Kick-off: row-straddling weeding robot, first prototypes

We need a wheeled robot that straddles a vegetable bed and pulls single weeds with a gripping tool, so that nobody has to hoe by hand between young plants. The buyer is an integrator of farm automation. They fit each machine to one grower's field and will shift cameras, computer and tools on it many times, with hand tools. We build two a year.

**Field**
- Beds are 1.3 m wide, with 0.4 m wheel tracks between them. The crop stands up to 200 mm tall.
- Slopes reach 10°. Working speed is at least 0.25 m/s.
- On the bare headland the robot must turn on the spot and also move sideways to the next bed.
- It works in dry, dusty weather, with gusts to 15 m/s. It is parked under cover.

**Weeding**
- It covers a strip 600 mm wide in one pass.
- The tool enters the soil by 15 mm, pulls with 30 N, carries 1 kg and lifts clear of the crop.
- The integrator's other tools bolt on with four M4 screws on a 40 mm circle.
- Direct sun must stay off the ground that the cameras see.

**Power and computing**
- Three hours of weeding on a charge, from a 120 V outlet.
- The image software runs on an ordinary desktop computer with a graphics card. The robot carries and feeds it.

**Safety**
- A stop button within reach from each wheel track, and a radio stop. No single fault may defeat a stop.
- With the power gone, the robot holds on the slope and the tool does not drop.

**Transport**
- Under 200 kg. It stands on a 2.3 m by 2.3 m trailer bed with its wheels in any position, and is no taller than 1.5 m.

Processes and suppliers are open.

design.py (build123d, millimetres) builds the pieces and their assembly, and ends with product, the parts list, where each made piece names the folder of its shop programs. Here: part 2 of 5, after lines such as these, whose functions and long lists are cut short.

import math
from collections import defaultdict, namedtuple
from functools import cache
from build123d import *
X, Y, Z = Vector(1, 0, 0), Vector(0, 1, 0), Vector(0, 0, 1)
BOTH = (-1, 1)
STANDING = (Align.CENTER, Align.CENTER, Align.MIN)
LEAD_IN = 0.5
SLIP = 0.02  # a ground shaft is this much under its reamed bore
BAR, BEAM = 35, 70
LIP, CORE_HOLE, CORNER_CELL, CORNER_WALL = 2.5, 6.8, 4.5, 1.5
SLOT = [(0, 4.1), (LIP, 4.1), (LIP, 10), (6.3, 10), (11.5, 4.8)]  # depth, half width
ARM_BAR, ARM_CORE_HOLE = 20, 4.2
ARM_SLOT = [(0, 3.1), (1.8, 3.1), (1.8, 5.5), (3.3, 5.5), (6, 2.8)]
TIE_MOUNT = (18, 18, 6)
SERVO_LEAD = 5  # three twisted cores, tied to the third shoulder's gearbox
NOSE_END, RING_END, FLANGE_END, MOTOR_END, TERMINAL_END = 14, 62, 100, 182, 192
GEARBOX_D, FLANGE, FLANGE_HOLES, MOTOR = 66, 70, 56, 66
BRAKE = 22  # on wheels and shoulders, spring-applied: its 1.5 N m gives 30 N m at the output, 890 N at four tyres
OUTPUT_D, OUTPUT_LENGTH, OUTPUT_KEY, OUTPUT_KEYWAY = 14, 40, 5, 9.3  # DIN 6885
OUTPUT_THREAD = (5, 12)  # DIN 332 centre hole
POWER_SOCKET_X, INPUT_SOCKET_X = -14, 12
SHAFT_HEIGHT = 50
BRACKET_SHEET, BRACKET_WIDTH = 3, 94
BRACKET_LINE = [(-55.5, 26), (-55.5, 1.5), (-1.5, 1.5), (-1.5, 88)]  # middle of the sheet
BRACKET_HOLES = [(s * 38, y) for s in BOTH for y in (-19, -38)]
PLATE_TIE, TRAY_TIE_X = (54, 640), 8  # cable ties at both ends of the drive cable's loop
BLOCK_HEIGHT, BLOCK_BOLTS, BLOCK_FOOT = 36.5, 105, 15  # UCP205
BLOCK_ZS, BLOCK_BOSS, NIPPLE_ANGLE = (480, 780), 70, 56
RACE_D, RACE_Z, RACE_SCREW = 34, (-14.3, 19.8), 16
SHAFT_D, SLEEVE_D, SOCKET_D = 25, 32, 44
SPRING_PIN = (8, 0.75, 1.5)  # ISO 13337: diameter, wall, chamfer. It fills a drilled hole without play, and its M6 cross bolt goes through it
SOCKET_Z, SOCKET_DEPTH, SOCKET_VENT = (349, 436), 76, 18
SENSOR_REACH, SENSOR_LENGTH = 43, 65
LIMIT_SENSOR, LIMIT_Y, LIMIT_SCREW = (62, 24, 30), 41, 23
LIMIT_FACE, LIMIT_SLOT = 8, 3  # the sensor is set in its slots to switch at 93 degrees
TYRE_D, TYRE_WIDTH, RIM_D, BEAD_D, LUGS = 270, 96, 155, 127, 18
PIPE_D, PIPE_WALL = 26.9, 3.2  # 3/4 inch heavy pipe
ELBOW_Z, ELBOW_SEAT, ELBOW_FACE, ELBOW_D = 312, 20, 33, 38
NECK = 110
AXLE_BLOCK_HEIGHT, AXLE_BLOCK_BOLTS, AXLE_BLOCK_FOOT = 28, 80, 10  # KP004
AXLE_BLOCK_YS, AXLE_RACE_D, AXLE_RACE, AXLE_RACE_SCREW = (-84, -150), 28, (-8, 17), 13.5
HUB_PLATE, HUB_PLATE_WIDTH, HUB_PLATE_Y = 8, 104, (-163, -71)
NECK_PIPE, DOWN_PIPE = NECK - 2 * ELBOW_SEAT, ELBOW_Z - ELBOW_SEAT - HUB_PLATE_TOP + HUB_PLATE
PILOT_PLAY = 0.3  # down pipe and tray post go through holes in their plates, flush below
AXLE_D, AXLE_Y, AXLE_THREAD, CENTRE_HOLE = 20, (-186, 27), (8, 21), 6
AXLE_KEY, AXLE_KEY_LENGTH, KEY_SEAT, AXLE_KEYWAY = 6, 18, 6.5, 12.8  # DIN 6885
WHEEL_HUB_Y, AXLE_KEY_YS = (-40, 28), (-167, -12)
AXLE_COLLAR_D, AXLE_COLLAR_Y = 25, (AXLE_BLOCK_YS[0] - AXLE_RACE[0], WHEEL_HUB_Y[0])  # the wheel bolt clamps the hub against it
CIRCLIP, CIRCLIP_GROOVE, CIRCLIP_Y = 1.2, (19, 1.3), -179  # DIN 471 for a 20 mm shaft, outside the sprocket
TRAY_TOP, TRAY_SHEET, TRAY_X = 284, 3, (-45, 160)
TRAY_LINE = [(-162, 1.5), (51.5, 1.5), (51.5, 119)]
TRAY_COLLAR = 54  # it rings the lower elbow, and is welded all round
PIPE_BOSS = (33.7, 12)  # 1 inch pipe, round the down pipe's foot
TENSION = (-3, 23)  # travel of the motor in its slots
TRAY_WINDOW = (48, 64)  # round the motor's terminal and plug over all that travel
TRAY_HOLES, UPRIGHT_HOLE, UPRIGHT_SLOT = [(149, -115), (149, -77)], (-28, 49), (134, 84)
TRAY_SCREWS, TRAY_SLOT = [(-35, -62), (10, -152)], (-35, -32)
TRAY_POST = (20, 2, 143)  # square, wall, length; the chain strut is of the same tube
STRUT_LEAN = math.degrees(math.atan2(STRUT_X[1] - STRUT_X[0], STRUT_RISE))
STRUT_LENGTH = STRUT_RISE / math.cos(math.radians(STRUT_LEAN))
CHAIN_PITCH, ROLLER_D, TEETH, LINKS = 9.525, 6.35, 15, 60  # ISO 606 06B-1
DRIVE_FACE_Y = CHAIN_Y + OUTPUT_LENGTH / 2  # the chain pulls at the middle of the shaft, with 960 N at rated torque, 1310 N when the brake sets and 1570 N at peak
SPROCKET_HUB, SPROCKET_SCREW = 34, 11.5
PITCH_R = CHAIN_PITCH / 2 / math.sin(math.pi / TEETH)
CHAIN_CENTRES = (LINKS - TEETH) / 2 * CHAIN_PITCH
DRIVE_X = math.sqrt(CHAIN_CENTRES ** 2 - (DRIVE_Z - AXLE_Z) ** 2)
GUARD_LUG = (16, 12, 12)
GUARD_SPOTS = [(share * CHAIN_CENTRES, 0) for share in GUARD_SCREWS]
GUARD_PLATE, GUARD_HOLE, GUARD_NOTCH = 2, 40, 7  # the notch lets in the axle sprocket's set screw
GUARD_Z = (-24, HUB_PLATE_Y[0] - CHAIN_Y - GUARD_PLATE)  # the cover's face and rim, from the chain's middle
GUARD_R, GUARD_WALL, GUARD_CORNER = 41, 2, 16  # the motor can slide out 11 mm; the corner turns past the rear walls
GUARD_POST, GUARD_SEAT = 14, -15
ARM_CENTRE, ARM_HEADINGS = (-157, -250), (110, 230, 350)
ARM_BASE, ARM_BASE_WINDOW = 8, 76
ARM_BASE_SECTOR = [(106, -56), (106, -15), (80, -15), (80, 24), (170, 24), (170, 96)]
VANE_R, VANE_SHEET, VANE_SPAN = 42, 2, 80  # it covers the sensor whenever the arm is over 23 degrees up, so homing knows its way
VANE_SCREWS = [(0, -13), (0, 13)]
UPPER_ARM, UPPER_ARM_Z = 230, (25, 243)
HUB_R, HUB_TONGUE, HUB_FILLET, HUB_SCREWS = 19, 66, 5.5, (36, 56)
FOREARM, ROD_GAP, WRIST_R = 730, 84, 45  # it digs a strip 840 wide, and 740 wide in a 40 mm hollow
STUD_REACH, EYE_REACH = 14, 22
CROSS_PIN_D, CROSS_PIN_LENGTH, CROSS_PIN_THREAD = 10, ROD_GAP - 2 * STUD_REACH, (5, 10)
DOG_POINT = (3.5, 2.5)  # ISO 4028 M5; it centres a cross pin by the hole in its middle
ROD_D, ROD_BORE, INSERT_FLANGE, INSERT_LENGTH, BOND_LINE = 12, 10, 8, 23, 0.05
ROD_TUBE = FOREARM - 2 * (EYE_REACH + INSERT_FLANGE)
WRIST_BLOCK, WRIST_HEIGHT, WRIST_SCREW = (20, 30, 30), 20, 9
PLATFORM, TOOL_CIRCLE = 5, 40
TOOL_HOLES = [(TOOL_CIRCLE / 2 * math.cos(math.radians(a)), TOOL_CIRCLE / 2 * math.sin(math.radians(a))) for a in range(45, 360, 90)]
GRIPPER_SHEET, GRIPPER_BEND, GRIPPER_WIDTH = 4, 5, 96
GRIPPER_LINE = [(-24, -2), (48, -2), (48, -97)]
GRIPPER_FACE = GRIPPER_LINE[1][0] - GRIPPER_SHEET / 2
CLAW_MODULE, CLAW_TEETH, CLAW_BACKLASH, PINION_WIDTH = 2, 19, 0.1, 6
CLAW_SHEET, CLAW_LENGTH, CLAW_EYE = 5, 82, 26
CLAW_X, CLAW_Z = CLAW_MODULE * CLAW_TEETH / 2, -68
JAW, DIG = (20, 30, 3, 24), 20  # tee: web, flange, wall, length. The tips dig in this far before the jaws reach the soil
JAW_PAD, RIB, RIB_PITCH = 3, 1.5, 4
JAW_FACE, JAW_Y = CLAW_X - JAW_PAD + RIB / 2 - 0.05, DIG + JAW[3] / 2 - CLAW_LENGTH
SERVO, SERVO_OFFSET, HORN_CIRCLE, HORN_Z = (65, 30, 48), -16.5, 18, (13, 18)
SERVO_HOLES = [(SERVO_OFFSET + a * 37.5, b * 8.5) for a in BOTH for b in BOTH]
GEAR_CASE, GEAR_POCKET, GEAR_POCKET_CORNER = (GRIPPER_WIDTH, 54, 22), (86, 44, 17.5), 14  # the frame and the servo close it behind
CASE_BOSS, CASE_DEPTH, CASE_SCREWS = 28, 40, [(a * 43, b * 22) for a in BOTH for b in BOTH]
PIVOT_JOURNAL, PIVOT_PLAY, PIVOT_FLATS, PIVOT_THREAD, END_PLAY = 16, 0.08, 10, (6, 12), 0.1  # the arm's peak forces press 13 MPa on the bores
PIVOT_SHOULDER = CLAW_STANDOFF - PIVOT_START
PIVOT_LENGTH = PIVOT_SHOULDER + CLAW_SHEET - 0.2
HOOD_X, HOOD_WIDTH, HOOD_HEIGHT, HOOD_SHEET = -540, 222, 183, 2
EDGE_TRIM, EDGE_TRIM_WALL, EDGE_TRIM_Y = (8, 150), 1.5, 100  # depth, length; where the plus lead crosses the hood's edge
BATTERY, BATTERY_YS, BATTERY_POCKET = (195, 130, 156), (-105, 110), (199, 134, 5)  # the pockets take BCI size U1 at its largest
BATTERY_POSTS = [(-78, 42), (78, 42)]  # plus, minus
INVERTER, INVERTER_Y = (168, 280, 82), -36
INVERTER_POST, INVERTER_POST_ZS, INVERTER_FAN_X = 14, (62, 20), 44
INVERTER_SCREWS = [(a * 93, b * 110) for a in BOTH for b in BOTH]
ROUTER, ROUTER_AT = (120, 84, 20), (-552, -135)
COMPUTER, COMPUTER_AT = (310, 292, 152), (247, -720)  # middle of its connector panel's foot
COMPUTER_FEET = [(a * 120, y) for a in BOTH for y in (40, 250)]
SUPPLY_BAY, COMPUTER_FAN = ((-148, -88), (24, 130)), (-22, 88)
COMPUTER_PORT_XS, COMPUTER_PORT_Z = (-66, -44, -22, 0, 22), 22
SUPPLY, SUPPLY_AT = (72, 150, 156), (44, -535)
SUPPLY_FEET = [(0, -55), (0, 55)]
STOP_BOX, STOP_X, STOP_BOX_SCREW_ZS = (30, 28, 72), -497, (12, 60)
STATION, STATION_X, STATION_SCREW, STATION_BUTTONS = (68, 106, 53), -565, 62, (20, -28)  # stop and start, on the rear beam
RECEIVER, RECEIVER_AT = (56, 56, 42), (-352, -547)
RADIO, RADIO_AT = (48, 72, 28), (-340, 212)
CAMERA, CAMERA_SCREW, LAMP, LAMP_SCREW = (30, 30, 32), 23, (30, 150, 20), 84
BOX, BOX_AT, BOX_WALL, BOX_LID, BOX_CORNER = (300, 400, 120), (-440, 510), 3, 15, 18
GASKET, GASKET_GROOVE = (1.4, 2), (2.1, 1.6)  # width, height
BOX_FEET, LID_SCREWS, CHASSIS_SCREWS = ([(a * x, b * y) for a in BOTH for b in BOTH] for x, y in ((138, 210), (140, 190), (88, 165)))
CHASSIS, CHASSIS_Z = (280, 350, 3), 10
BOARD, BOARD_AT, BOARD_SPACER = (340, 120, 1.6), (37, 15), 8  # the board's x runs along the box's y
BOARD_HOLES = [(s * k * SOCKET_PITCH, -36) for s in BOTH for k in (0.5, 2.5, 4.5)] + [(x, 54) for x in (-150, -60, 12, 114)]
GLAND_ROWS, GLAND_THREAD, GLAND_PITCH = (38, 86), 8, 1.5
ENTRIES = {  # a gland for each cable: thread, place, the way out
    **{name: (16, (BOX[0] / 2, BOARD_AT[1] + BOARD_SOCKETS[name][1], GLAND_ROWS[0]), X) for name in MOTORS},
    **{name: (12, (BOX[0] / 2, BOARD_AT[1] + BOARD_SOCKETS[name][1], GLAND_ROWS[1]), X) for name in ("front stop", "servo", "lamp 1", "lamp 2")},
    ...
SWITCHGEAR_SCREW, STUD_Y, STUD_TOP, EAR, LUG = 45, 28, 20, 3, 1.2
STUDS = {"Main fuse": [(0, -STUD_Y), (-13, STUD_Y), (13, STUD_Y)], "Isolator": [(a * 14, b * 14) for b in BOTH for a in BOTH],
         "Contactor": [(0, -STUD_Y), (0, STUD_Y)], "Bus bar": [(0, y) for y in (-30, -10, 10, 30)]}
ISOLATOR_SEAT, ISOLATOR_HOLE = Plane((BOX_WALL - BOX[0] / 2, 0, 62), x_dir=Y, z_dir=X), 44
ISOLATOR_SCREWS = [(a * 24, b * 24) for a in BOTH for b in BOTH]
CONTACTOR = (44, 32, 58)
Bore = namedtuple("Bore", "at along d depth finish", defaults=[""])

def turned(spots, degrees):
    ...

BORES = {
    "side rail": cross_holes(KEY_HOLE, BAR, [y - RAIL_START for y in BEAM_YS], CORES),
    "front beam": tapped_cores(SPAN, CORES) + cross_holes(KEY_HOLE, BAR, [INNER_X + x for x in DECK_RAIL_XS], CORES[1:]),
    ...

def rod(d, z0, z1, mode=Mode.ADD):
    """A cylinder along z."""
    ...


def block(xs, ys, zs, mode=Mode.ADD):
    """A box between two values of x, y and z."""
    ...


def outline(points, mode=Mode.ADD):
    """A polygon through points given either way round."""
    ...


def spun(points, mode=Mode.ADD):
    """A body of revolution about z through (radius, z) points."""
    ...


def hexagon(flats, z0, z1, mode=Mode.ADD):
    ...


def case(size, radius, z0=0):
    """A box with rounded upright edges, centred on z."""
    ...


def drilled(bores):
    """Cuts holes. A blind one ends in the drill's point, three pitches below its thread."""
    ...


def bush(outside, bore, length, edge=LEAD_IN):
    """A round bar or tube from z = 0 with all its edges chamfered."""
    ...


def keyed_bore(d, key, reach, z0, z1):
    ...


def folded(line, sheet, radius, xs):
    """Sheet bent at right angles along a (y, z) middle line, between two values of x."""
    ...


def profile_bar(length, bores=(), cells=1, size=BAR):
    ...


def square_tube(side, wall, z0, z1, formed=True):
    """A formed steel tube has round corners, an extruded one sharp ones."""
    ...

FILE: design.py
# ---------------------------------------------------------------- fork and wheel drive

def make_fork_socket():
    shoulder, top = (z - ELBOW_Z - ELBOW_SEAT for z in SOCKET_Z)
    spigot, body, bore, vent, floor = PIPE_D / 2, SOCKET_D / 2, SHAFT_D / 2, SOCKET_VENT / 2, top - SOCKET_DEPTH
    pilot = (SHAFT_D - 0.5) / 2
    with BuildPart() as socket:
        spun([(vent, 0), (spigot - 1, 0), (spigot, 1), (spigot, shoulder), (body - 1, shoulder), (body, shoulder + 1), (body, top - 1), (body - 1, top),
              (bore + LEAD_IN, top), (bore, top - LEAD_IN), (bore, floor), (pilot, floor), (pilot, floor - 1), (vent, floor - 1 - 0.6 * (pilot - vent))])
        drilled(BORES["fork socket"])
    return socket.part


def pipe(length, d=PIPE_D):
    with BuildPart() as tube:
        with BuildSketch():
            Circle(d / 2)
            Circle(d / 2 - PIPE_WALL, mode=Mode.SUBTRACT)
        extrude(amount=length)
    return tube.part


def make_neck_pipe():
    return pipe(NECK_PIPE)


def make_down_pipe():
    return pipe(DOWN_PIPE)


def make_pipe_boss():
    return pipe(PIPE_BOSS[1], PIPE_BOSS[0])


def make_hub_plate():
    with BuildPart() as plate:
        with BuildSketch():
            with Locations((0, sum(HUB_PLATE_Y) / 2 + NECK)):
                RectangleRounded(HUB_PLATE_WIDTH, HUB_PLATE_Y[1] - HUB_PLATE_Y[0], 4)
            Circle((PIPE_D + PILOT_PLAY) / 2, mode=Mode.SUBTRACT)
        extrude(amount=HUB_PLATE)
        drilled(BORES["hub plate"])
    return plate.part


def make_tray_post():
    with BuildPart() as post:
        square_tube(*TRAY_POST[:2], 0, TRAY_POST[2])
    return post.part


def make_left_tray():
    with BuildPart() as tray:
        folded(TRAY_LINE, TRAY_SHEET, TRAY_SHEET, TRAY_X)
        block((TRAY_X[0], 0), (TRAY_LINE[0][0], ELBOW_D - NECK), (0, TRAY_SHEET), Mode.SUBTRACT)
        with Locations((0, -NECK)):
            rod(TRAY_COLLAR, 0, TRAY_SHEET)
            rod(ELBOW_D + PILOT_PLAY, 0, TRAY_SHEET, Mode.SUBTRACT)
        fillet(tray.edges().filter_by(Axis.Z).filter_by(lambda e: abs(e.center().X) < 0.1 and e.center().Y > TRAY_LINE[0][0] + 1), 4)
        with BuildSketch():
            with Locations((DRIVE_X + sum(TENSION) / 2, DRIVE_FACE_Y + RING_END)), Locations(*BRACKET_HOLES):
                SlotCenterToCenter(TENSION[1] - TENSION[0], 6.6)
            with Locations(((SOCKET_D + TRAY_POST[0]) / 2, 0)):
                RectangleRounded(TRAY_POST[0] + PILOT_PLAY, TRAY_POST[0] + PILOT_PLAY, 2 * TRAY_POST[1])
            with Locations(*TRAY_HOLES, *TRAY_SCREWS):
                Circle(3.3)
            with Locations(TRAY_SLOT):
                SlotOverall(26, 4, rotation=90)
        extrude(amount=TRAY_SHEET, mode=Mode.SUBTRACT)
        with BuildSketch(Plane.XZ):  # window for the motor's plug, and a bridge for the cable tie that goes on once the chain is set
            with Locations((DRIVE_X + sum(TENSION) / 2, TRAY_SHEET + SHAFT_HEIGHT)):
                RectangleRounded(*TRAY_WINDOW, 4)
            with Locations((TRAY_TIE_X, TRAY_SHEET + SHAFT_HEIGHT - POWER_SOCKET_X)), GridLocations(0, 11, 1, 2):
                SlotOverall(8, 3.5)
            with Locations(UPRIGHT_SLOT):
                SlotOverall(26, 4)
            with Locations(UPRIGHT_HOLE):
                Circle(3.3)
        extrude(amount=-TRAY_LINE[1][0] - TRAY_SHEET, mode=Mode.SUBTRACT)
    return tray.part


def make_right_tray():
    left = make_left_tray()
    with BuildPart() as tray:
        add(left)
        mirror(about=Plane.YZ, mode=Mode.REPLACE)
    return tray.part


def make_chain_strut():
    with BuildPart() as strut:  # at the chain's peak pull it sees 137 MPa, and the tray's seam at the elbow 94
        square_tube(*TRAY_POST[:2], -STRUT_LENGTH, STRUT_LENGTH)
        for s in BOTH:
            split(bisect_by=Plane((0, 0, s * STRUT_LENGTH / 2), z_dir=(Z * s).rotate(Axis.Y, -STRUT_LEAN)), keep=Keep.BOTTOM)
    return strut.part


def make_guard_lug():
    width, depth, height = GUARD_LUG
    with BuildPart() as lug:
        block((-width / 2, width / 2), (0, depth), (-height / 2, height / 2))
        drilled(BORES["guard lug"])
    return lug.part


def make_guard_plate():
    with BuildPart() as plate:  # it lies as the chain does, and suits both hands
        with BuildSketch(Plane.XY.offset(GUARD_Z[1])):
            with Locations((CHAIN_CENTRES / 2, 0)):
                SlotCenterToCenter(CHAIN_CENTRES, 2 * GUARD_R)
            with Locations((0, 0), (CHAIN_CENTRES, 0)):
                Circle(GUARD_HOLE / 2, mode=Mode.SUBTRACT)
            with Locations((-GUARD_R, 0)):
                Rectangle(2 * GUARD_R, GUARD_NOTCH, mode=Mode.SUBTRACT)
            with Locations(*GUARD_SPOTS):
                Circle(2.25, mode=Mode.SUBTRACT)
        extrude(amount=GUARD_PLATE)
    return plate.part


def guard_solid(wall):
    """The cover's outside, or its inside at that depth of wall."""
    floor = GUARD_Z[0] + wall
    with BuildPart() as solid:
        with BuildSketch(Plane.XY.offset(floor)):
            with Locations((CHAIN_CENTRES / 2, 0)):
                SlotCenterToCenter(CHAIN_CENTRES, 2 * (GUARD_R - wall))
        extrude(amount=GUARD_Z[1] - floor)
        chamfer(solid.edges().group_by(Axis.Z)[0], GUARD_CORNER - wall / 2)
    return solid.part


def make_chain_cover():
    outside, inside = guard_solid(0), guard_solid(GUARD_WALL)
    with BuildPart() as cover:  # printed; its two posts stand inside the chain's loop
        add(outside)
        add(inside, mode=Mode.SUBTRACT)
        with Locations(*GUARD_SPOTS):
            rod(GUARD_POST, GUARD_Z[0] + GUARD_WALL / 2, GUARD_Z[1])
            rod(10, GUARD_Z[0], GUARD_SEAT, Mode.SUBTRACT)
            rod(4.5, GUARD_Z[0], GUARD_Z[1], Mode.SUBTRACT)
    return cover.part


def make_motor_bracket():
    lip = BRACKET_LINE[0][0]
    with BuildPart() as bracket:
        folded(BRACKET_LINE, BRACKET_SHEET, BRACKET_SHEET, (-BRACKET_WIDTH / 2, BRACKET_WIDTH / 2))
        for s in BOTH:  # the lip is a saddle under the gearbox's nose
            block((s * 18, s * BRACKET_WIDTH), (lip - BRACKET_SHEET, lip + 2.5 * BRACKET_SHEET), (0, SHAFT_HEIGHT), Mode.SUBTRACT)
        with BuildSketch(Plane.XZ):
            with Locations((0, SHAFT_HEIGHT)):
                Circle(GEARBOX_D / 2 + 0.2)
                with GridLocations(FLANGE_HOLES, FLANGE_HOLES, 2, 2):
                    Circle(2.75)
        extrude(amount=RING_END, mode=Mode.SUBTRACT)
        with Locations(*BRACKET_HOLES):
            rod(6.6, 0, BRACKET_SHEET, Mode.SUBTRACT)
    return bracket.part


def make_axle():
    length = AXLE_Y[1] - AXLE_Y[0]
    with BuildPart() as axle:
        bush(AXLE_D - SLIP, 0, length, 1)
        rod(AXLE_COLLAR_D, *(y - AXLE_Y[0] for y in AXLE_COLLAR_Y))
        (floor, width), start = CIRCLIP_GROOVE, CIRCLIP_Y - AXLE_Y[0]
        spun([(floor / 2, start), (AXLE_D, start), (AXLE_D, start + width), (floor / 2, start + width)], Mode.SUBTRACT)
        spun([(0, 0), (CENTRE_HOLE / 2, 0), (0, CENTRE_HOLE / 2)], Mode.SUBTRACT)
        with BuildSketch(Plane.YZ.offset(KEY_SEAT)):
            with Locations(*[(0, y - AXLE_Y[0]) for y in AXLE_KEY_YS]):
                SlotOverall(AXLE_KEY_LENGTH + 0.2, AXLE_KEY, rotation=90)
        extrude(amount=AXLE_KEY, mode=Mode.SUBTRACT)
        drilled([Bore((0, 0, length), (0, 0, -1), *AXLE_THREAD, "blind tap")])
    return axle.part


# ---------------------------------------------------------------- delta arm and gripper

def make_arm_base():
    with BuildPart() as base:
        with BuildSketch() as plan:
            outline([p for a in ARM_HEADINGS for p in turned(ARM_BASE_SECTOR, a)])
            fillet(plan.vertices(), 5)
            Circle(ARM_BASE_WINDOW / 2, mode=Mode.SUBTRACT)
        extrude(amount=ARM_BASE)
        drilled(BORES["arm base"])
    return base.part


def make_arm_hub():
    with BuildPart() as hub:
        with BuildSketch() as side:
            Circle(HUB_R)
            outline([(0, -HUB_R), (HUB_TONGUE, -HUB_R), (HUB_TONGUE, -ARM_BAR / 2), (0, -ARM_BAR / 2)])
            fillet(side.vertices().sort_by_distance((HUB_R, -ARM_BAR / 2, 0))[0], HUB_FILLET)
        extrude(amount=ARM_BAR / 2, both=True)
        keyed_bore(OUTPUT_D, OUTPUT_KEY, OUTPUT_KEYWAY, -ARM_BAR, ARM_BAR)
        for s in BOTH:
            spun([(0, s * ARM_BAR / 2), (OUTPUT_D / 2 + LEAD_IN, s * ARM_BAR / 2), (0, s * ((ARM_BAR - OUTPUT_D) / 2 - LEAD_IN))], Mode.SUBTRACT)
        drilled(BORES["arm hub"])
    return hub.part


def make_home_vane():
    with BuildPart() as vane:  # it also caps the hub, and is screwed to the shaft's end
        with BuildSketch() as plan:
            Circle(VANE_R)
            outline([(0, 0), (-2 * VANE_R, 0), *turned([(-2 * VANE_R, 0)], -VANE_SPAN)], Mode.INTERSECT)
            Circle(HUB_R)
            fillet(plan.vertices().filter_by(lambda v: v.X < 0), 2)
            Circle(2.65, mode=Mode.SUBTRACT)
            with Locations(*VANE_SCREWS):
                Circle(2.15, mode=Mode.SUBTRACT)
        extrude(amount=VANE_SHEET)
    return vane.part


def make_upper_arm():
    return profile_bar(UPPER_ARM_Z[1] - UPPER_ARM_Z[0], BORES["upper arm"], size=ARM_BAR)


def make_cross_pin():
    with BuildPart() as pin:
        bush(CROSS_PIN_D - SLIP, 0, CROSS_PIN_LENGTH)
        drilled([Bore((0, 0, z), (0, 0, way), *CROSS_PIN_THREAD, "blind tap") for z, way in ((0, 1), (CROSS_PIN_LENGTH, -1))] + BORES["cross pin"])
    return pin.part


def make_rod_insert():
    plug = ROD_BORE / 2 - BOND_LINE
    with BuildPart() as insert:
        spun([(3, 0), (ROD_D / 2 - LEAD_IN, 0), (ROD_D / 2, LEAD_IN), (ROD_D / 2, INSERT_FLANGE), (plug, INSERT_FLANGE),
              (plug, INSERT_LENGTH - LEAD_IN), (plug - LEAD_IN, INSERT_LENGTH), (3, INSERT_LENGTH)])
    return insert.part


def make_wrist_block():
    with BuildPart() as wrist:
        Box(*WRIST_BLOCK, align=STANDING)
        drilled(BORES["wrist block"])
    return wrist.part


def make_platform():
    edge = [(WRIST_R + WRIST_BLOCK[0] / 2, s * 20) for s in BOTH]
    with BuildPart() as platform:  # tool face: four M4 on a 40 mm circle
        with BuildSketch() as plan:
            outline([p for a in (0, 120, 240) for p in turned(edge, a)])
            fillet(plan.vertices(), 5)
            Circle(10, mode=Mode.SUBTRACT)
        extrude(amount=PLATFORM)
        drilled(BORES["platform"])
    return platform.part


def make_gripper_frame():
    with BuildPart() as frame:
        folded(GRIPPER_LINE, GRIPPER_SHEET, GRIPPER_BEND, (-GRIPPER_WIDTH / 2, GRIPPER_WIDTH / 2))
        with BuildSketch(Plane.XZ):
            with Locations((CLAW_X + SERVO_OFFSET, CLAW_Z)):  # the servo goes in from behind, horn first, so its lead stays outside
                RectangleRounded(SERVO[0] + 0.6, SERVO[1] + 0.6, 2)
            with Locations((0, CLAW_Z)), Locations(*CASE_SCREWS):
                Circle(2.25)
        extrude(amount=-GRIPPER_FACE - GRIPPER_SHEET, mode=Mode.SUBTRACT)
        with Locations(*TOOL_HOLES):
            rod(4.5, -GRIPPER_SHEET, 0, Mode.SUBTRACT)
        drilled(BORES["gripper frame"])
    return frame.part


def make_gear_case():
    with BuildPart() as gear_case:  # it bears both claws, and keeps stems and grit out of their greased pinions
        case(GEAR_CASE, 5)
        with BuildSketch():
            SlotCenterToCenter(2 * CLAW_X, CASE_BOSS)
        extrude(amount=CASE_DEPTH)
        with BuildSketch():
            RectangleRounded(*GEAR_POCKET[:2], GEAR_POCKET_CORNER)
        extrude(amount=GEAR_POCKET[2], mode=Mode.SUBTRACT)
        with GridLocations(2 * CLAW_X, 0, 2, 1):
            rod(PIVOT_JOURNAL, 0, CASE_DEPTH, Mode.SUBTRACT)
            with Locations((0, 0, GEAR_POCKET[2])):
                Cone(PIVOT_JOURNAL / 2 + LEAD_IN, PIVOT_JOURNAL / 2, LEAD_IN, align=STANDING, mode=Mode.SUBTRACT)
        with Locations(*CASE_SCREWS):
            rod(4.5, 0, GEAR_CASE[2], Mode.SUBTRACT)
    return gear_case.part


def make_claw():
    point, heel = CLAW_X - 1.6, JAW_FACE - JAW[2] - 1
    knee = (heel, JAW_Y + JAW[3] / 2)
    with BuildPart() as claw:  # about its pivot, with its mate on +x
        with BuildSketch():
            with BuildLine():
                ThreePointArc((-10, -6), (-14, -48), (point - 2, -CLAW_LENGTH))
                Polyline((point - 2, -CLAW_LENGTH), (point, -CLAW_LENGTH), (heel, DIG - 2 - CLAW_LENGTH), knee)
                ThreePointArc(knee, (4, -26), (4, -10))
                Line((4, -10), (-10, -6))
            make_face()
            Circle(CLAW_EYE / 2)
        extrude(amount=CLAW_SHEET, dir=Z)
        with BuildSketch():
            Circle(PIVOT_JOURNAL / 2 + 0.1)
            Rectangle(PIVOT_FLATS + 0.2, CLAW_EYE, mode=Mode.INTERSECT)
        extrude(amount=CLAW_SHEET, mode=Mode.SUBTRACT)
        drilled(BORES["claw"])
    return claw.part


def make_jaw():
    web, flange, wall, length = JAW
    half = [(0, flange / 2), (-wall, flange / 2), (-wall, wall / 2), (-web, wall / 2)]
    with BuildPart() as jaw:
        with BuildSketch():
            outline(half + [(x, -y) for x, y in half[::-1]])
        extrude(amount=length / 2, both=True)
        drilled(BORES["jaw"])
    return jaw.part


def make_jaw_pad():
    half, mean = JAW[3] / 2, JAW_PAD - RIB / 2
    ribs = [(RIB_PITCH * (k + 0.5) / 2 - half, JAW_PAD - RIB * (k % 2)) for k in range(2 * JAW[3] // RIB_PITCH)]
    with BuildPart() as pad:  # the two pads' ribs mesh, and crimp a stem with 50 N at the servo's rated torque
        with BuildSketch():
            outline([(half, mean), (half, 0), (-half, 0), (-half, mean), *ribs])
        extrude(amount=JAW[1] / 2, both=True)
    return pad.part


def make_claw_pivot():
    root, tip, base = CLAW_X - 1.25 * CLAW_MODULE, CLAW_X + CLAW_MODULE, CLAW_X * math.cos(math.radians(20))

    def flank(r, side):
        involute = [math.tan(a) - a for a in (math.radians(20), math.acos(min(base / r, 1)))]
        half = (math.pi * CLAW_MODULE / 2 - CLAW_BACKLASH) / 2 / CLAW_X + involute[0] - involute[1]
        return r * math.cos(half), side * r * math.sin(half)

    with BuildSketch() as tooth:
        with BuildLine():
            Polyline(flank(base, 1), flank(root - 1, 1), flank(root - 1, -1), flank(base, -1))
            for side in BOTH:
                ThreePointArc(flank(base, side), flank(CLAW_X, side), flank(tip, side))
            Line(flank(tip, -1), flank(tip, 1))
        make_face()
    with BuildPart() as pivot:  # a pinion shaft; with an odd number of teeth, two that stand alike mesh
        with BuildSketch():
            Circle(root)
            with PolarLocations(0, CLAW_TEETH):
                add(tooth.sketch)
        extrude(amount=PINION_WIDTH, dir=Z)
        bush(PIVOT_JOURNAL - PIVOT_PLAY, 0, PIVOT_LENGTH)
        for s in BOTH:
            block((s * PIVOT_FLATS / 2, s * PIVOT_JOURNAL), (-PIVOT_JOURNAL, PIVOT_JOURNAL), (PIVOT_SHOULDER, PIVOT_LENGTH), Mode.SUBTRACT)
        drilled([Bore((0, 0, PIVOT_LENGTH), (0, 0, -1), *PIVOT_THREAD, "blind tap"), *BORES["claw pivot"]])
    return pivot.part


def make_controller_board():
    with BuildPart() as board:
        Box(*BOARD, align=STANDING)
        with Locations(*BOARD_HOLES):
            rod(3.2, 0, BOARD[2], Mode.SUBTRACT)
    return board.part


# ---------------------------------------------------------------- bought: gearmotor, shaft along +z from the gearbox's face

def chamfered_square(side, corner, z0, z1):
    with BuildSketch(Plane.XY.offset(z0)) as section:
        Rectangle(side, side)
        chamfer(section.vertices(), corner)
    extrude(section.sketch, z1 - z0)


def make_stepper_motor():
    with BuildPart() as motor:
        chamfered_square(MOTOR, 3, -MOTOR_END, 20 - MOTOR_END)  # cap over encoder and driver
        chamfered_square(MOTOR - 1, 8, 20 - MOTOR_END, -FLANGE_END - 7)
        chamfered_square(MOTOR, 3, -FLANGE_END - 7, -FLANGE_END)
        with GridLocations(MOTOR - 9, MOTOR - 9, 2, 2):
            rod(7, -FLANGE_END - 11, -FLANGE_END - 7)
        with GridLocations(MOTOR - 14, MOTOR - 14, 2, 2):  # the cap's screws
            rod(7.5, -MOTOR_END, 2 - MOTOR_END, Mode.SUBTRACT)
            rod(5.5, 0.3 - MOTOR_END, 2 - MOTOR_END)
        rod(38, 24 - MOTOR_END, -FLANGE_END, Mode.SUBTRACT)
        rod(8.06, 12 - MOTOR_END, -FLANGE_END, Mode.SUBTRACT)
    return motor.part


def make_motor_rotor(brake=0):
    with BuildPart() as rotor:
        rod(8, 12.1 - MOTOR_END - brake, -RING_END)
        rod(37, 26 - MOTOR_END - brake, -FLANGE_END - 4 - brake)
        rod(13, -RING_END, -40.5)  # sun wheel
    return rotor.part


def make_drive_brake():
    with BuildPart() as brake:
        chamfered_square(MOTOR, 3, -FLANGE_END - BRAKE, -FLANGE_END)
        rod(9, -FLANGE_END - BRAKE, -FLANGE_END, Mode.SUBTRACT)
    return brake.part


def make_motor_terminal(poles):
    with BuildPart() as terminal:  # sockets for pluggable terminals of 5.08 and 3.81 pitch
        block((-28, 26), (-7, 7), (-TERMINAL_END, -MOTOR_END))
        for x, half in ((POWER_SOCKET_X, 2.6 * poles), (INPUT_SOCKET_X, 12)):
            block((x - half, x + half), (-4, 4), (-TERMINAL_END, 1 - TERMINAL_END), Mode.SUBTRACT)
    return terminal.part


def make_gearbox_flange():
    with BuildPart() as flange:
        chamfered_square(FLANGE, 4, -FLANGE_END, 13 - FLANGE_END)
        chamfered_square(FLANGE - 2, 4, 13 - FLANGE_END, 14 - FLANGE_END)
        chamfered_square(FLANGE, 4, 14 - FLANGE_END, -RING_END)
        rod(8.06, -FLANGE_END, -RING_END, Mode.SUBTRACT)
        rod(36, 10 - FLANGE_END, -RING_END, Mode.SUBTRACT)
        with GridLocations(FLANGE_HOLES, FLANGE_HOLES, 2, 2):
            rod(5, -RING_END - 12, -RING_END, Mode.SUBTRACT)
    return flange.part


def make_gearbox_ring():
    with BuildPart() as ring:
        rod(GEARBOX_D, -RING_END, -NOSE_END)
        rod(54, -RING_END, -NOSE_END, Mode.SUBTRACT)
        with Locations(Plane((-GEARBOX_D / 2, 0, -NOSE_END - 10), z_dir=-X)):  # grease plug
            rod(10, -2, 0, Mode.SUBTRACT)
            rod(8, -2, -0.3)
            rod(4, -1.8, 0, Mode.SUBTRACT)
    return ring.part


def make_gearbox_nose():
    r = GEARBOX_D / 2
    with BuildPart() as nose:
        spun([(10.03, -NOSE_END), (r, -NOSE_END), (r, -1), (r - 1, 0), (20, 0), (20, 3), (10.03, 3)])
        with PolarLocations(26, 4, 45):
            rod(5, -8, 0, Mode.SUBTRACT)
    return nose.part


def make_gearbox_output():
    r = (OUTPUT_D - SLIP) / 2
    with BuildPart() as output:
        rod(52, -40, -NOSE_END - 0.1)  # planet carrier
        rod(20, -NOSE_END - 0.1, 4)
        spun([(0, 4), (r, 4), (r, OUTPUT_LENGTH - 1), (r - 1, OUTPUT_LENGTH), (0, OUTPUT_LENGTH)])
        block((0, OUTPUT_KEYWAY - 0.3), (0.01 - OUTPUT_KEY / 2, OUTPUT_KEY / 2 - 0.01), (OUTPUT_LENGTH - 27, OUTPUT_LENGTH - 2))
        drilled([Bore((0, 0, OUTPUT_LENGTH), (0, 0, -1), *OUTPUT_THREAD)])
    return output.part


# ---------------------------------------------------------------- bought: bearings, wheels and chain

def pillow_housing(height, bolts, foot, length, width, boss, boss_width, race, bolt_hole, grease_holes=()):
    """Housing with outer ring and seals; the shaft lies along z and the base faces +x."""
    with BuildPart() as housing:
        with BuildSketch(Plane.YZ.offset(height)):
            RectangleRounded(length, width, width / 4)
            with GridLocations(bolts, 0, 2, 1):
                SlotOverall(bolt_hole + 3, bolt_hole, mode=Mode.SUBTRACT)
        extrude(amount=-foot)
        with BuildSketch():
            Circle(boss / 2)
            outline([(0, -boss / 2 + 1), (height - foot, -boss / 2 - 4), (height - foot, boss / 2 + 4), (0, boss / 2 - 1)])
        extrude(amount=boss_width / 2, both=True)
        rod(race + 0.1, -width, width, Mode.SUBTRACT)
        rod(race + 8.1, -3.05, 3.05, Mode.SUBTRACT)
        for z in (-width, boss_width / 2 - 4):
            rod(0.76 * boss, z, z + width - boss_width / 2 + 4, Mode.SUBTRACT)
        drilled(grease_holes)
    return housing.part


def inner_ring(bore, race, zs, screw, screw_z):
    with BuildPart() as ring:
        rod(race, *zs)
        rod(race + 8, -3, 3)  # ball row
        rod(bore, *zs, Mode.SUBTRACT)
        drilled([Bore((-race / 2, 0, screw_z), (1, 0, 0), screw, race / 2)])
    return ring.part


def nipple_way(side):
    return (-X).rotate(Axis.Z, -side * NIPPLE_ANGLE)


def make_pillow_block():
    ports = [Bore(nipple_way(s) * (BLOCK_BOSS / 2), -nipple_way(s), 6, 6) for s in BOTH]
    return pillow_housing(BLOCK_HEIGHT, BLOCK_BOLTS, BLOCK_FOOT, 140, 38, BLOCK_BOSS, 26, RACE_D, 12, ports)


def make_steering_race():
    return inner_ring(SHAFT_D, RACE_D, RACE_Z, 6, RACE_SCREW)


def make_grease_nipple():
    with BuildPart() as cap:
        spun([(0, -5), (3, -5), (3, 0), (6, 0), (6, 4), (5, 4), (5, 11), (3, 13), (0, 13)])
    return cap.part

def make_axle_block():
    return pillow_housing(AXLE_BLOCK_HEIGHT, AXLE_BLOCK_BOLTS, AXLE_BLOCK_FOOT, 100, 20, 52, 19, AXLE_RACE_D, 9)


def make_axle_race():
    return inner_ring(AXLE_D, AXLE_RACE_D, AXLE_RACE, 5, AXLE_RACE_SCREW)


def make_pipe_elbow():
    bend = ELBOW_SEAT - 2
    with BuildPart() as elbow:  # ASME B16.11; its sockets open toward +x and +z
        with BuildSketch(Plane.XY.offset(bend)):
            Circle(ELBOW_D / 2 - 2)
            Circle(PIPE_D / 2 - PIPE_WALL, mode=Mode.SUBTRACT)
        revolve(axis=Axis((bend, 0, bend), -Y), revolution_arc=90)
        with Locations(Plane.XY, Plane.YZ):
            rod(ELBOW_D, bend, ELBOW_FACE)
            rod(PIPE_D - 2 * PIPE_WALL, bend, ELBOW_FACE, Mode.SUBTRACT)
            rod(PIPE_D + 0.4, ELBOW_SEAT, ELBOW_FACE, Mode.SUBTRACT)
    return elbow.part


def make_rim():
    bead, lip = BEAD_D / 2, RIM_D / 2
    half = [(16, 2), (44, 2), (52, 8), (bead - 7, 24), (bead - 2, 28), (bead - 2, 37), (bead + 2, 40), (lip - 3, 40), (lip, 43), (lip, 38), (bead, 38), (bead, 26), (bead - 5, 22), (54, 6)]
    with BuildPart() as rim:
        spun(half + [(r, -z) for r, z in half[::-1]])
        rod(32, *WHEEL_HUB_Y)
        keyed_bore(AXLE_D, AXLE_KEY, AXLE_KEYWAY, *WHEEL_HUB_Y)
        with PolarLocations(36, 4, 30):  # bolts that join the two pressings
            rod(12, -8, 8)
        with PolarLocations(47, 1, 80):  # valve
            rod(7, 0, 30)
    return rim.part


def make_tyre():
    r, w, bead, lip = TYRE_D / 2, TYRE_WIDTH / 2, BEAD_D / 2, RIM_D / 2
    with BuildPart() as shoulder:
        with BuildSketch(Plane.XZ):
            outline([(r - 13, 17), (r - 1, 17), (r - 3, 34), (r - 7, w), (r - 26, w + 1), (r - 31, w - 5), (r - 19, 34)])
        revolve(axis=Axis.Z, revolution_arc=190 / LUGS)
        with PolarLocations(r, 1, 95 / LUGS):  # dimple
            block((-8, 0), (-4, 4), (23, 40), Mode.SUBTRACT)
    with BuildPart() as crown:
        with BuildSketch(Plane.XZ):
            outline([(r - 13, -12), (r, -11), (r, 11), (r - 13, 12)])
        revolve(axis=Axis.Z, revolution_arc=220 / LUGS)
    with BuildPart() as tyre:
        with BuildSketch(Plane.XZ) as carcass:
            half = [(bead, 38), (lip + 1, 38), (lip + 16, w), (r - 17, w - 3), (r - 10, 14)]
            outline(half + [(x, -z) for x, z in half[::-1]])
            fillet(carcass.vertices().filter_by(lambda v: v.X > lip + 2), 14)
            half = [(bead, 31), (lip + 2, 31), (lip + 17, w - 8), (r - 25, w - 13), (r - 17, 12)]
            outline(half + [(x, -z) for x, z in half[::-1]], Mode.SUBTRACT)
        revolve(axis=Axis.Z)
        with PolarLocations(0, LUGS):
            add(shoulder.part)
            add(shoulder.part, rotation=(180, 0, 0))
        with PolarLocations(0, LUGS, -110 / LUGS):
            add(crown.part)
    return tyre.part


def sprocket(bore, key, keyway):
    seat = ROLLER_D / 2 + 0.08
    with BuildPart() as wheel:
        with BuildSketch():
            Circle(PITCH_R + 1.8)
            with PolarLocations(PITCH_R, TEETH, 90):
                Circle(seat, mode=Mode.SUBTRACT)
                outline([(-0.5 * seat, -0.85 * seat), (3, -5.4), (3, 5.4), (-0.5 * seat, 0.85 * seat)], Mode.SUBTRACT)
        extrude(amount=2.6, both=True)
        rod(SPROCKET_HUB, 2.6, 16.4)
        keyed_bore(bore, key, keyway, -3, 17)
        drilled([Bore((-SPROCKET_HUB / 2, 0, SPROCKET_SCREW), (1, 0, 0), 5, SPROCKET_HUB / 2)])
    return wheel.part


def make_motor_sprocket():
    return sprocket(OUTPUT_D, OUTPUT_KEY, OUTPUT_KEYWAY)


def make_axle_sprocket():
    return sprocket(AXLE_D, AXLE_KEY, AXLE_KEYWAY)


def make_chain():
    """Round a sprocket at the origin and a second on +x."""
    half = [turned([(0, PITCH_R)], k * 360 / TEETH)[0] if k < TEETH / 2 else ((k - TEETH / 2) * CHAIN_PITCH, -PITCH_R) for k in range(LINKS // 2)]
    pins = [Vector(x, y) for x, y in half] + [Vector(CHAIN_CENTRES - x, -y) for x, y in half]
    links = [Plane((a + b) / 2, x_dir=b - a, z_dir=Z).location for a, b in zip(pins, pins[1:] + pins[:1])]
    with BuildPart() as chain:
        for first, z in ((0, 3.55), (1, 5)):  # inner and outer plates
            with BuildSketch(Plane.XY.offset(z), Plane.XY.offset(-z)):
                with Locations(*links[first::2]):
                    SlotCenterToCenter(CHAIN_PITCH, 8.2)
            extrude(amount=0.65, both=True)
        for d, z in ((ROLLER_D, 2.9), (3.3, 6.8)):  # rollers and pins
            with BuildSketch():
                with Locations(*pins):
                    Circle(d / 2)
            extrude(amount=z, both=True)
    return chain.part


# ---------------------------------------------------------------- bought: arm parts and sensors

def make_ball_stud():
    with BuildPart() as stud:
        Sphere(6)
        rod(5, -STUD_REACH - 8, 0)
        hexagon(9, -STUD_REACH, 3 - STUD_REACH)
    return stud.part


def make_ball_eye():
    with BuildPart() as eye:  # its shank lies along z, its bore along x
        Cylinder(9.5, 5, rotation=(0, 90, 0))
        spun([(0, 8), (2.4, 8), (4, 13), (4, EYE_REACH), (3, EYE_REACH), (3, EYE_REACH + 12), (0, EYE_REACH + 12)])
        hexagon(10, EYE_REACH - 5, EYE_REACH)
        Sphere(6.03, rotation=(0, 90, 0), mode=Mode.SUBTRACT)
    return eye.part


def make_carbon_tube():
    with BuildPart() as tube:
        with BuildSketch():
            Circle(ROD_D / 2)
            Circle(ROD_BORE / 2, mode=Mode.SUBTRACT)
        extrude(amount=ROD_TUBE)
    return tube.part


def make_servo():
    with BuildPart() as servo:  # the ears lie on z = 0, the output on the z axis
        with Locations((SERVO_OFFSET, 0, 12 - SERVO[2])):
            Box(*SERVO, align=STANDING)
        fillet(servo.edges().filter_by(Axis.Z), 2)
        with Locations((SERVO_OFFSET, 0)):
            Box(SERVO[0] + 18, SERVO[1] - 4, 3, align=STANDING)
        with Locations(*SERVO_HOLES):
            rod(4.5, 0, 3, Mode.SUBTRACT)
        rod(8.06, 2, 12, Mode.SUBTRACT)
    return servo.part


def make_servo_horn():
    with BuildPart() as horn:
        rod(8, 2.1, HORN_Z[0])
        rod(25, *HORN_Z)
        with PolarLocations(HORN_CIRCLE / 2, 4):
            rod(3, *HORN_Z, Mode.SUBTRACT)
    return horn.part


def make_home_sensor():
    with BuildPart() as sensor:  # its face is at z = 0
        rod(12, 0, SENSOR_LENGTH - 10)
        rod(10.5, SENSOR_LENGTH - 10, SENSOR_LENGTH)
    return sensor.part


def make_limit_sensor():
    with BuildPart() as sensor:
        case(LIMIT_SENSOR, 3)
        block((-14, 14), (-9, 9), (LIMIT_SENSOR[2] - 1, LIMIT_SENSOR[2]), Mode.SUBTRACT)
        drilled([Bore((0, LIMIT_SENSOR[1] / 2, LIMIT_SENSOR[2] - 12), (0, -1, 0), LIMIT_FACE, 0.3)])  # sensing face
        with BuildSketch():
            with GridLocations(2 * LIMIT_SCREW, 0, 2, 1):
                SlotCenterToCenter(LIMIT_SLOT, 4.5, rotation=90)
        extrude(amount=LIMIT_SENSOR[2], mode=Mode.SUBTRACT)
    return sensor.part


def ears(reach, width, hole):
    """A mounting strip along y, with a hole at each end."""
    case((width, 2 * reach + 14, EAR), 4)
    with GridLocations(0, 2 * reach, 1, 2):
        rod(hole, 0, EAR, Mode.SUBTRACT)


def make_soil_camera():
    with BuildPart() as camera:
        ears(CAMERA_SCREW, 30, 6.6)
        case(CAMERA, 3)
        rod(22, CAMERA[2], CAMERA[2] + 22)
        rod(16, CAMERA[2] + 19, CAMERA[2] + 22, Mode.SUBTRACT)
    return camera.part


def make_row_camera():
    with BuildPart() as camera:
        ears(CAMERA_SCREW, 30, 6.6)
        case(CAMERA, 3)
        rod(16, CAMERA[2], CAMERA[2] + 10)
        rod(11, CAMERA[2] + 8, CAMERA[2] + 10, Mode.SUBTRACT)
    return camera.part


def make_lamp():
    with BuildPart() as lamp:
        ears(LAMP_SCREW, 30, 6.6)
        case(LAMP, 4)
        chamfer(lamp.edges().group_by(Axis.Z)[-1], 3)
    return lamp.part


def make_satellite_receiver():
    with BuildPart() as receiver:
        case(RECEIVER, 3)
    return receiver.part


# ---------------------------------------------------------------- bought: supply and computer

def make_battery():
    with BuildPart() as battery:
        case(BATTERY, 6)
        with Locations(*BATTERY_POSTS):
            rod(16, BATTERY[2], BATTERY[2] + 3)
            rod(6, BATTERY[2], BATTERY[2] + 13)
    return battery.part


def make_inverter():
    w, length, h = INVERTER[0] / 2, INVERTER[1], INVERTER[2]
    with BuildPart() as inverter:
        with BuildSketch(Plane.XZ):
            half = [(w + 17, 0), (w + 17, EAR), (w, EAR), (w, 24), (w - 9, h - 12), (w - 20, h)]
            outline(half + [(-x, z) for x, z in half[::-1]])
        extrude(amount=length / 2, both=True)
        with BuildSketch(Plane.XZ.offset(length / 2)):  # two fans behind their guards
            with Locations(*[(s * INVERTER_FAN_X, h / 2) for s in BOTH]):
                Circle(27)
                Circle(11, mode=Mode.SUBTRACT)
                for angle in (45, 135):
                    Rectangle(56, 3, rotation=angle, mode=Mode.SUBTRACT)
        extrude(amount=-8, mode=Mode.SUBTRACT)
        with Locations(*INVERTER_SCREWS):
            rod(4.5, 0, EAR, Mode.SUBTRACT)
    return inverter.part


def make_inverter_post():
    with BuildPart() as post:
        rod(22, 0, INVERTER_POST)
        rod(6, 0, INVERTER_POST + 10)
    return post.part


def make_fan_hub():
    with BuildPart() as hub:
        rod(21, 0, 1.5)
        rod(14, 0, 1.5, Mode.SUBTRACT)
    return hub.part


def make_router():
    with BuildPart() as router:
        case(ROUTER, 10)
        chamfer(router.edges().group_by(Axis.Z)[-1], 3)
        for s in BOTH:  # aerials
            with Locations(Pos(s * 48 + 6, ROUTER[1] / 2 - 12, ROUTER[2] / 2) * Rot(0, s * 21, 0)):
                rod(10, 0, 50)
                with Locations((0, 0, 50)):
                    Cone(5, 3, 58, align=STANDING)
    return router.part


def make_computer():
    w, depth, h = COMPUTER[0] / 2, COMPUTER[1], COMPUTER[2]
    with BuildPart() as computer:  # a tower on its side
        block((-w, w), (0, depth), (0, h))
        block((3 - w, w - 3), (0, 2), (3, h - 3), Mode.SUBTRACT)
        block(SUPPLY_BAY[0], (0, 130), SUPPLY_BAY[1], Mode.SUBTRACT)
        block((12 - w, w - 12), (14, depth - 24), (h - 6, h), Mode.SUBTRACT)
        with Locations(Plane.XZ), Locations(COMPUTER_FAN):
            rod(88, -20, 0, Mode.SUBTRACT)
        with Locations(*COMPUTER_FEET):
            rod(4, 0, 10, Mode.SUBTRACT)
    return computer.part


def make_computer_panel():
    w, h = COMPUTER[0] - 6, COMPUTER[2] - 6
    with BuildPart() as panel:
        with BuildSketch(Plane.XZ):
            with Locations((0, COMPUTER[2] / 2)):
                Rectangle(w, h)
            with Locations(tuple(sum(pair) / 2 for pair in SUPPLY_BAY)):
                RectangleRounded(*(b - a for a, b in SUPPLY_BAY), 8, mode=Mode.SUBTRACT)
            with Locations(COMPUTER_FAN):  # six-sided guard
                for r in range(52, 16, -7):
                    RegularPolygon(r, 6, mode=Mode.SUBTRACT)
                    RegularPolygon(r - 5.5, 6)
                for angle in (0, 60, 120):
                    Rectangle(106, 2, rotation=angle)
            with Locations((96, 124)), GridLocations(10, 9, 10, 3):  # vent
                Rectangle(8, 7, mode=Mode.SUBTRACT)
            with Locations((94, 50)), GridLocations(16, 0, 7, 1):  # card slots
                Rectangle(2.5, 78, mode=Mode.SUBTRACT)
            with Locations((54, 50)), GridLocations(16, 0, 2, 1):
                Rectangle(8, 70, mode=Mode.SUBTRACT)
            with Locations((96, 124)), GridLocations(76, 36, 2, 2):
                Circle(2.5, mode=Mode.SUBTRACT)
            with Locations((-140, 138), (-82, 134), (-82, 30), (-140, 16)):  # the supply's screw holes
                Circle(2, mode=Mode.SUBTRACT)
        extrude(amount=-2)
        with Locations(Plane.XZ):
            with Locations(COMPUTER_FAN):
                rod(26, -2, 1)
                with GridLocations(82, 82, 2, 2):
                    rod(7, 0, 1.5)
            with Locations((147, 100), (147, 140)):  # the cover's screws
                rod(7, 0, 3)
        block((COMPUTER_PORT_XS[0] - 14, COMPUTER_PORT_XS[-1] + 12), (0, 1), (COMPUTER_PORT_Z - 12, COMPUTER_PORT_Z + 12), Mode.SUBTRACT)
    return panel.part


def make_computer_supply():
    with BuildPart() as supply:
        case(SUPPLY, 8)
        fillet(supply.edges().group_by(Axis.Z)[-1], 6)
        with BuildSketch(Plane((-SUPPLY[0] / 2, 0, SUPPLY[2] / 2), z_dir=X)):  # fan guard
            for r in range(60, 19, -10):
                Circle(r)
                Circle(r - 6, mode=Mode.SUBTRACT)
        extrude(amount=2, mode=Mode.SUBTRACT)
        with Locations(*SUPPLY_FEET):
            rod(4, 0, 10, Mode.SUBTRACT)
    return supply.part


def box_inside(grow=0):
    """The room in the box, grown that far into its wall. The lid's screws stand outside it, in the solid corners."""
    corner = 2 * (BOX_CORNER - grow)
    with BuildSketch() as inside:
        Rectangle(BOX[0] - 2 * (BOX_WALL - grow), BOX[1] - 2 * (BOX_WALL - grow))
        with GridLocations(*BOX[:2], 2, 2):
            RectangleRounded(corner, corner, 8 - grow, mode=Mode.SUBTRACT)
    return inside.sketch


def make_control_box():
    rim = BOX[2] - BOX_LID
    with BuildPart() as box:
        case((*BOX[:2], rim), 8)
        with BuildSketch(Plane.XY.offset(BOX_WALL)):
            add(box_inside())
        extrude(amount=rim, mode=Mode.SUBTRACT)
        with Locations(*CHASSIS_SCREWS):  # posts with blind inserts
            rod(16, BOX_WALL, CHASSIS_Z)
            rod(4, CHASSIS_Z - 8, CHASSIS_Z, Mode.SUBTRACT)
        with Locations(*LID_SCREWS):
            rod(4, rim - 12, rim, Mode.SUBTRACT)
        with Locations(*BOX_FEET):
            Box(16, 22, EAR, align=STANDING)
            rod(4.5, 0, EAR, Mode.SUBTRACT)
        for d, at, out in ENTRIES.values():
            with Locations(Plane(at, z_dir=out)):
                rod(d + 6, -GLAND_THREAD, 0)
                rod(d, -GLAND_THREAD, 0, Mode.SUBTRACT)
        with Locations(ISOLATOR_SEAT):
            rod(ISOLATOR_HOLE, -BOX_WALL, 0, Mode.SUBTRACT)
            with Locations(*ISOLATOR_SCREWS):
                rod(4.5, -BOX_WALL, 0, Mode.SUBTRACT)
    return box.part


def round_the_rim(width, height, mode=Mode.ADD):
    """A ring along the middle of the box's wall, down from the floor of the lid's groove."""
    with BuildSketch(Plane.XY.offset(GASKET_GROOVE[1])) as ring:
        for grow, how in ((width, Mode.ADD), (-width, Mode.SUBTRACT)):
            add(box_inside((BOX_WALL + grow) / 2), mode=how)
    extrude(ring.sketch, -height, mode=mode)


def make_lid_gasket():
    with BuildPart() as gasket:
        round_the_rim(*GASKET)
    return gasket.part


def make_box_lid():
    with BuildPart() as lid:
        case((*BOX[:2], BOX_LID), 8)
        fillet(lid.edges().group_by(Axis.Z)[-1], 2)
        with BuildSketch():
            add(box_inside())
        extrude(amount=BOX_LID - BOX_WALL, mode=Mode.SUBTRACT)
        with Locations(*LID_SCREWS):
            rod(4.5, 0, BOX_LID, Mode.SUBTRACT)
        round_the_rim(*GASKET_GROOVE, Mode.SUBTRACT)
    return lid.part


def make_gland(d, flats, length, bore, seal):
    cap = 0.56 * flats
    with BuildPart() as gland:
        spun([(0, -GLAND_THREAD), (d / 2, -GLAND_THREAD), (d / 2, 0), (0.4 * flats, 3.5), (0.4 * flats, 5.5), (cap, 5.5), (cap, length - 6), (0.4 * flats, length), (0, length)])
        hexagon(flats, 0, 3.5)
        rod(bore, -GLAND_THREAD, 5.5, Mode.SUBTRACT)
        rod(seal, 5.5, length, Mode.SUBTRACT)  # its seal, drawn shut on the cable
        rod(bore, 12, length, Mode.SUBTRACT)
    return gland.part


def studs(spots):
    with Locations(*spots):
        rod(14, 0, STUD_TOP)
        rod(6, 0, STUD_TOP + 10)


def make_main_fuse():
    with BuildPart() as fuse:
        ears(SWITCHGEAR_SCREW, 26, 4.5)
        case((50, 74, STUD_TOP - 4), 4)
        case((40, 24, STUD_TOP + 4), 2)
        studs(STUDS["Main fuse"])
    return fuse.part


def make_isolator():
    with BuildPart() as isolator:  # its flange seals against the inside of the wall, at z = 0
        case((60, 60, STUD_TOP - 4), 4)
        rod(ISOLATOR_HOLE - 0.5, -22, 0)
        case((38, 10, 16), 3, -38)  # key
        studs(STUDS["Isolator"])
        with Locations(*ISOLATOR_SCREWS):
            rod(4, 0, 9, Mode.SUBTRACT)
    return isolator.part


def make_bus_bar():
    with BuildPart() as bar:
        ears(SWITCHGEAR_SCREW, 22, 4.5)
        case((22, 78, STUD_TOP - 4), 4)
        studs(STUDS["Bus bar"])
    return bar.part


def make_contactor():
    with BuildPart() as contactor:
        ears(SWITCHGEAR_SCREW, 44, 4.5)
        case((44, 74, STUD_TOP - 4), 4)
        case(CONTACTOR, 6)
        studs(STUDS["Contactor"])
    return contactor.part


def make_radio_stop():
    with BuildPart() as radio:
        ears(SWITCHGEAR_SCREW, 30, 4.5)
        case(RADIO, 4)
        with Locations((12, -24)):
            rod(7, 0, 90)  # aerial
    return radio.part


def make_stop_box():
    with BuildPart() as box:
        case(STOP_BOX, 3)
        drilled([Bore((0, STOP_BOX[1] / 2, z), (0, -1, 0), 4, 8) for z in STOP_BOX_SCREW_ZS])
    return box.part


def make_stop_button():
    with BuildPart() as button:
        spun([(0, 0), (7, 0), (7, 8), (11, 8), (11, 13), (7, 16), (0, 17)])
    return button.part


def make_stop_station():
    with BuildPart() as station:
        ears(STATION_SCREW, 30, 6.6)
        case(STATION, 6)
        fillet(station.edges().group_by(Axis.Z)[-1], 3)
    return station.part


def make_stop_mushroom():
    with BuildPart() as button:
        spun([(0, 0), (14, 0), (14, 22), (20, 24), (20, 32), (14, 37), (0, 39)])
    return button.part


def make_start_button():
    with BuildPart() as button:
        spun([(0, 0), (14, 0), (14, 11), (11, 11), (11, 10), (0, 10)])
    return button.part


def make_mains_plug():
    with BuildPart() as plug:  # NEMA 5-15P; the cord enters at z = 0
        spun([(0, 0), (5, 0), (7, 16), (12, 24), (12, 50), (0, 50)])
        with GridLocations(12.7, 0, 2, 1):
            block((-0.75, 0.75), (-6, 0.3), (50, 66))
        with Locations((0, 7)):
            rod(4.8, 50, 69)
    return plug.part


def make_edge_trim():
    (depth, length), wall = EDGE_TRIM, EDGE_TRIM_WALL
    with BuildPart() as trim:  # the sheet's edge lies along y
        block((-wall, depth - wall), (-length / 2, length / 2), (-HOOD_SHEET - wall, wall))
        fillet(trim.edges().filter_by(Axis.Y).group_by(Axis.X)[0], wall)
        block((0, depth), (-length, length), (-HOOD_SHEET, 0), Mode.SUBTRACT)
    return trim.part


def make_tie_mount():
    with BuildPart() as mount:  # a quarter turn draws its foot behind the slot's lips
        case(TIE_MOUNT, 2)
        with PolarLocations(0, 2, angular_range=180):
            block((-TIE_MOUNT[0], TIE_MOUNT[0]), (-3, 3), (1.5, TIE_MOUNT[2] - 2), Mode.SUBTRACT)
        rod(7.8, -LIP, 0)
        block((-3.9, 3.9), (-7, 7), (-LIP - 2.5, -LIP))
    return mount.part


def make_gearbox_tie():
    r = GEARBOX_D / 2
    with BuildPart() as band:
        with BuildSketch():
            for grow, mode in ((1.2, Mode.ADD), (0, Mode.SUBTRACT)):
                Circle(r + grow, mode=mode)
                with Locations((r, 0)):
                    SlotCenterToCenter(SERVO_LEAD, SERVO_LEAD + 2 * grow, mode=mode)
        extrude(amount=2.4, both=True)
    return band.part


def make_cable_strap():
    w, h = BAR / 2, BEAM / 2
    inside = [(-w, -h), (w, -h), (w + 11.5, h + 4), (w + 10, h + 11), (w + 4, h + 13), (-w, h)]
    with BuildPart() as strap:  # round the beam and the cables on its rear edge
        with BuildSketch():
            outline(inside)
            offset(amount=1.5)
            outline(inside, Mode.SUBTRACT)
        extrude(amount=10, both=True)
    return strap.part


# ---------------------------------------------------------------- standard parts

CAP_HEAD = {3: 5.5, 4: 7, 5: 8.5, 6: 10, 8: 13}
BUTTON_HEAD, FLANGE_HEAD = {5: 9.5, 6: 10.5, 8: 14}, {6: 13.6, 8: 17, 10: 20.8}
SOCKET_FLATS = {3: 2.5, 4: 3, 5: 4, 6: 5, 8: 6}
NUT = {3: (5.5, 2.4, 4), 4: (7, 3.2, 5), 6: (10, 5.2, 7), 8: (13, 6.8, 9.2), 10: (16, 8.4, 11.4)}  # flats, height, height over the insert


def shank(d, length):
    return [(0, -length), (d / 2 - 0.1 * d, -length), (d / 2, 0.1 * d - length)]


def make_cap_screw(d, length):
    r = CAP_HEAD[d] / 2
    with BuildPart() as screw:
        spun([*shank(d, length), (d / 2, 0), (r, 0), (r, 0.9 * d), (r - 0.1 * d, d), (0, d)])
        hexagon(SOCKET_FLATS[d], 0.45 * d, d, Mode.SUBTRACT)
    return screw.part


def make_button_screw(d, length):
    r = BUTTON_HEAD[d] / 2
    with BuildPart() as screw:
        spun([*shank(d, length), (d / 2, 0), (r, 0), (r, 0.08 * d), (0.86 * r, 0.28 * d), (0.38 * d, 0.55 * d), (0, 0.55 * d)])
        hexagon(0.625 * d, 0.2 * d, d, Mode.SUBTRACT)
    return screw.part


def make_flange_screw(d, length):
    plain = make_button_screw(d, length)
    with BuildPart() as screw:
        add(plain)
        rod(FLANGE_HEAD[d], 0, 1)
    return screw.part


def make_sunk_screw(d, length):
    with BuildPart() as screw:
        spun([*shank(d, length), (d / 2, -0.62 * d), (1.12 * d, 0), (0, 0)])
        hexagon(0.625 * d, -0.4 * d, 0, Mode.SUBTRACT)
    return screw.part


def make_set_screw(d, length):
    with BuildPart() as screw:
        spun([*shank(d, length), (d / 2, 0), (0, 0)])
        hexagon(d / 2, -0.4 * d, 0, Mode.SUBTRACT)
    return screw.part


def make_threaded_rod(d, length):
    with BuildPart() as stud:
        spun([*shank(d, length), (d / 2, 0), (0, 0)])
    return stud.part


def make_dog_screw(d, length):
    r, point = DOG_POINT[0] / 2, DOG_POINT[1]
    with BuildPart() as screw:
        spun([(0, -length), (r, -length), (r, point - length), (d / 2, point - length), (d / 2, 0), (0, 0)])
        hexagon(d / 2, -0.4 * d, 0, Mode.SUBTRACT)
    return screw.part


def make_tapping_screw(d, length):
    with BuildPart() as screw:
        spun([(0, -length), (0.1 * d, -length), (d / 2, 0.8 * d - length), (d / 2, 0), (0.95 * d, 0), (0.95 * d, 0.48 * d), (0.64 * d, 0.83 * d), (0, 0.83 * d)])
        with PolarLocations(0, 2, angular_range=180):
            block((-0.45 * d, 0.45 * d), (-0.1 * d, 0.1 * d), (0.4 * d, d), Mode.SUBTRACT)
    return screw.part


def make_spring_pin(length):
    d, wall, lead = SPRING_PIN
    half = [(d / 2 - wall, length / 2), (d / 2 - wall / 2, length / 2), (d / 2, length / 2 - lead)]
    with BuildPart() as pin:
        spun(half + [(r, -z) for r, z in half[::-1]])
        block((0, d), (-0.5, 0.5), (-length, length), Mode.SUBTRACT)
    return pin.part


def make_flange_bolt(d, length):
    r = FLANGE_HEAD[d] / 2
    with BuildPart() as bolt:
        spun([*shank(d, length), (d / 2, 0), (r, 0), (r, 0.15 * d), (d / 2, 0.4 * d), (0, 0.4 * d)])
        hexagon(NUT[d][0], 0, 0.9 * d)
    return bolt.part


def make_nut(d):
    flats, height, _ = NUT[d]
    with BuildPart() as nut:
        hexagon(flats, 0, height)
        rod(d, 0, height, Mode.SUBTRACT)
    return nut.part


def make_terminal_nut():
    with BuildPart() as nut:
        hexagon(NUT[6][0], 0, 12)
        rod(6, 0, 10, Mode.SUBTRACT)
    return nut.part


def make_lock_nut(d):
    flats, height, overall = NUT[d]
    with BuildPart() as nut:
        hexagon(flats, 0, height)
        rod(0.92 * flats, height, overall)
        rod(d, 0, overall, Mode.SUBTRACT)
    return nut.part


def make_sensor_nut():
    with BuildPart() as nut:
        hexagon(18, 0, 6)
        rod(12, 0, 6, Mode.SUBTRACT)
    return nut.part


def make_washer(bore, outside, thickness):
    with BuildPart() as washer:
        rod(outside, 0, thickness)
        rod(bore, 0, thickness, Mode.SUBTRACT)
    return washer.part


def make_slot_nut():
    half = [(3.9, -0.5), (3.9, -LIP), (8, -LIP), (8, -5.5), (6.5, -7.5)]
    with BuildPart() as nut:  # the profile's face is z = 0, its slot runs along x
        with BuildSketch(Plane.YZ):
            outline(half + [(-y, z) for y, z in half[::-1]])
        extrude(amount=8, both=True)
        rod(6, -8, 0, Mode.SUBTRACT)
        with Locations((5.7, 0)):  # its sprung ball bears on the slot's floor
            rod(4, -SLOT[-1][0], -7.5)
    return nut.part


def make_double_slot_nut():
    lip, pitch = ARM_SLOT[1][0], HUB_SCREWS[1] - HUB_SCREWS[0]
    half = [(2.9, -0.3), (2.9, -lip), (5, -lip), (5, -3.2), (3, -5.2)]
    with BuildPart() as nut:
        with BuildSketch(Plane.YZ):
            outline(half + [(-y, z) for y, z in half[::-1]])
        extrude(amount=pitch / 2 + 7, both=True)
        with GridLocations(pitch, 0, 2, 1):
            rod(5, -6, 0, Mode.SUBTRACT)
    return nut.part


def make_circlip():
    r = CIRCLIP_GROOVE[0] / 2
    with BuildPart() as clip:
        with BuildSketch():
            with Locations((0.5, 0)):
                Circle(r + 2.1)
            with Locations((-r - 1.7, 0)), GridLocations(0, 6, 1, 2):
                Circle(2.2)
                Circle(1, mode=Mode.SUBTRACT)
            Circle(r, mode=Mode.SUBTRACT)
            with Locations((-r, 0)):
                Rectangle(10, 2, mode=Mode.SUBTRACT)
        extrude(amount=CIRCLIP)
    return clip.part
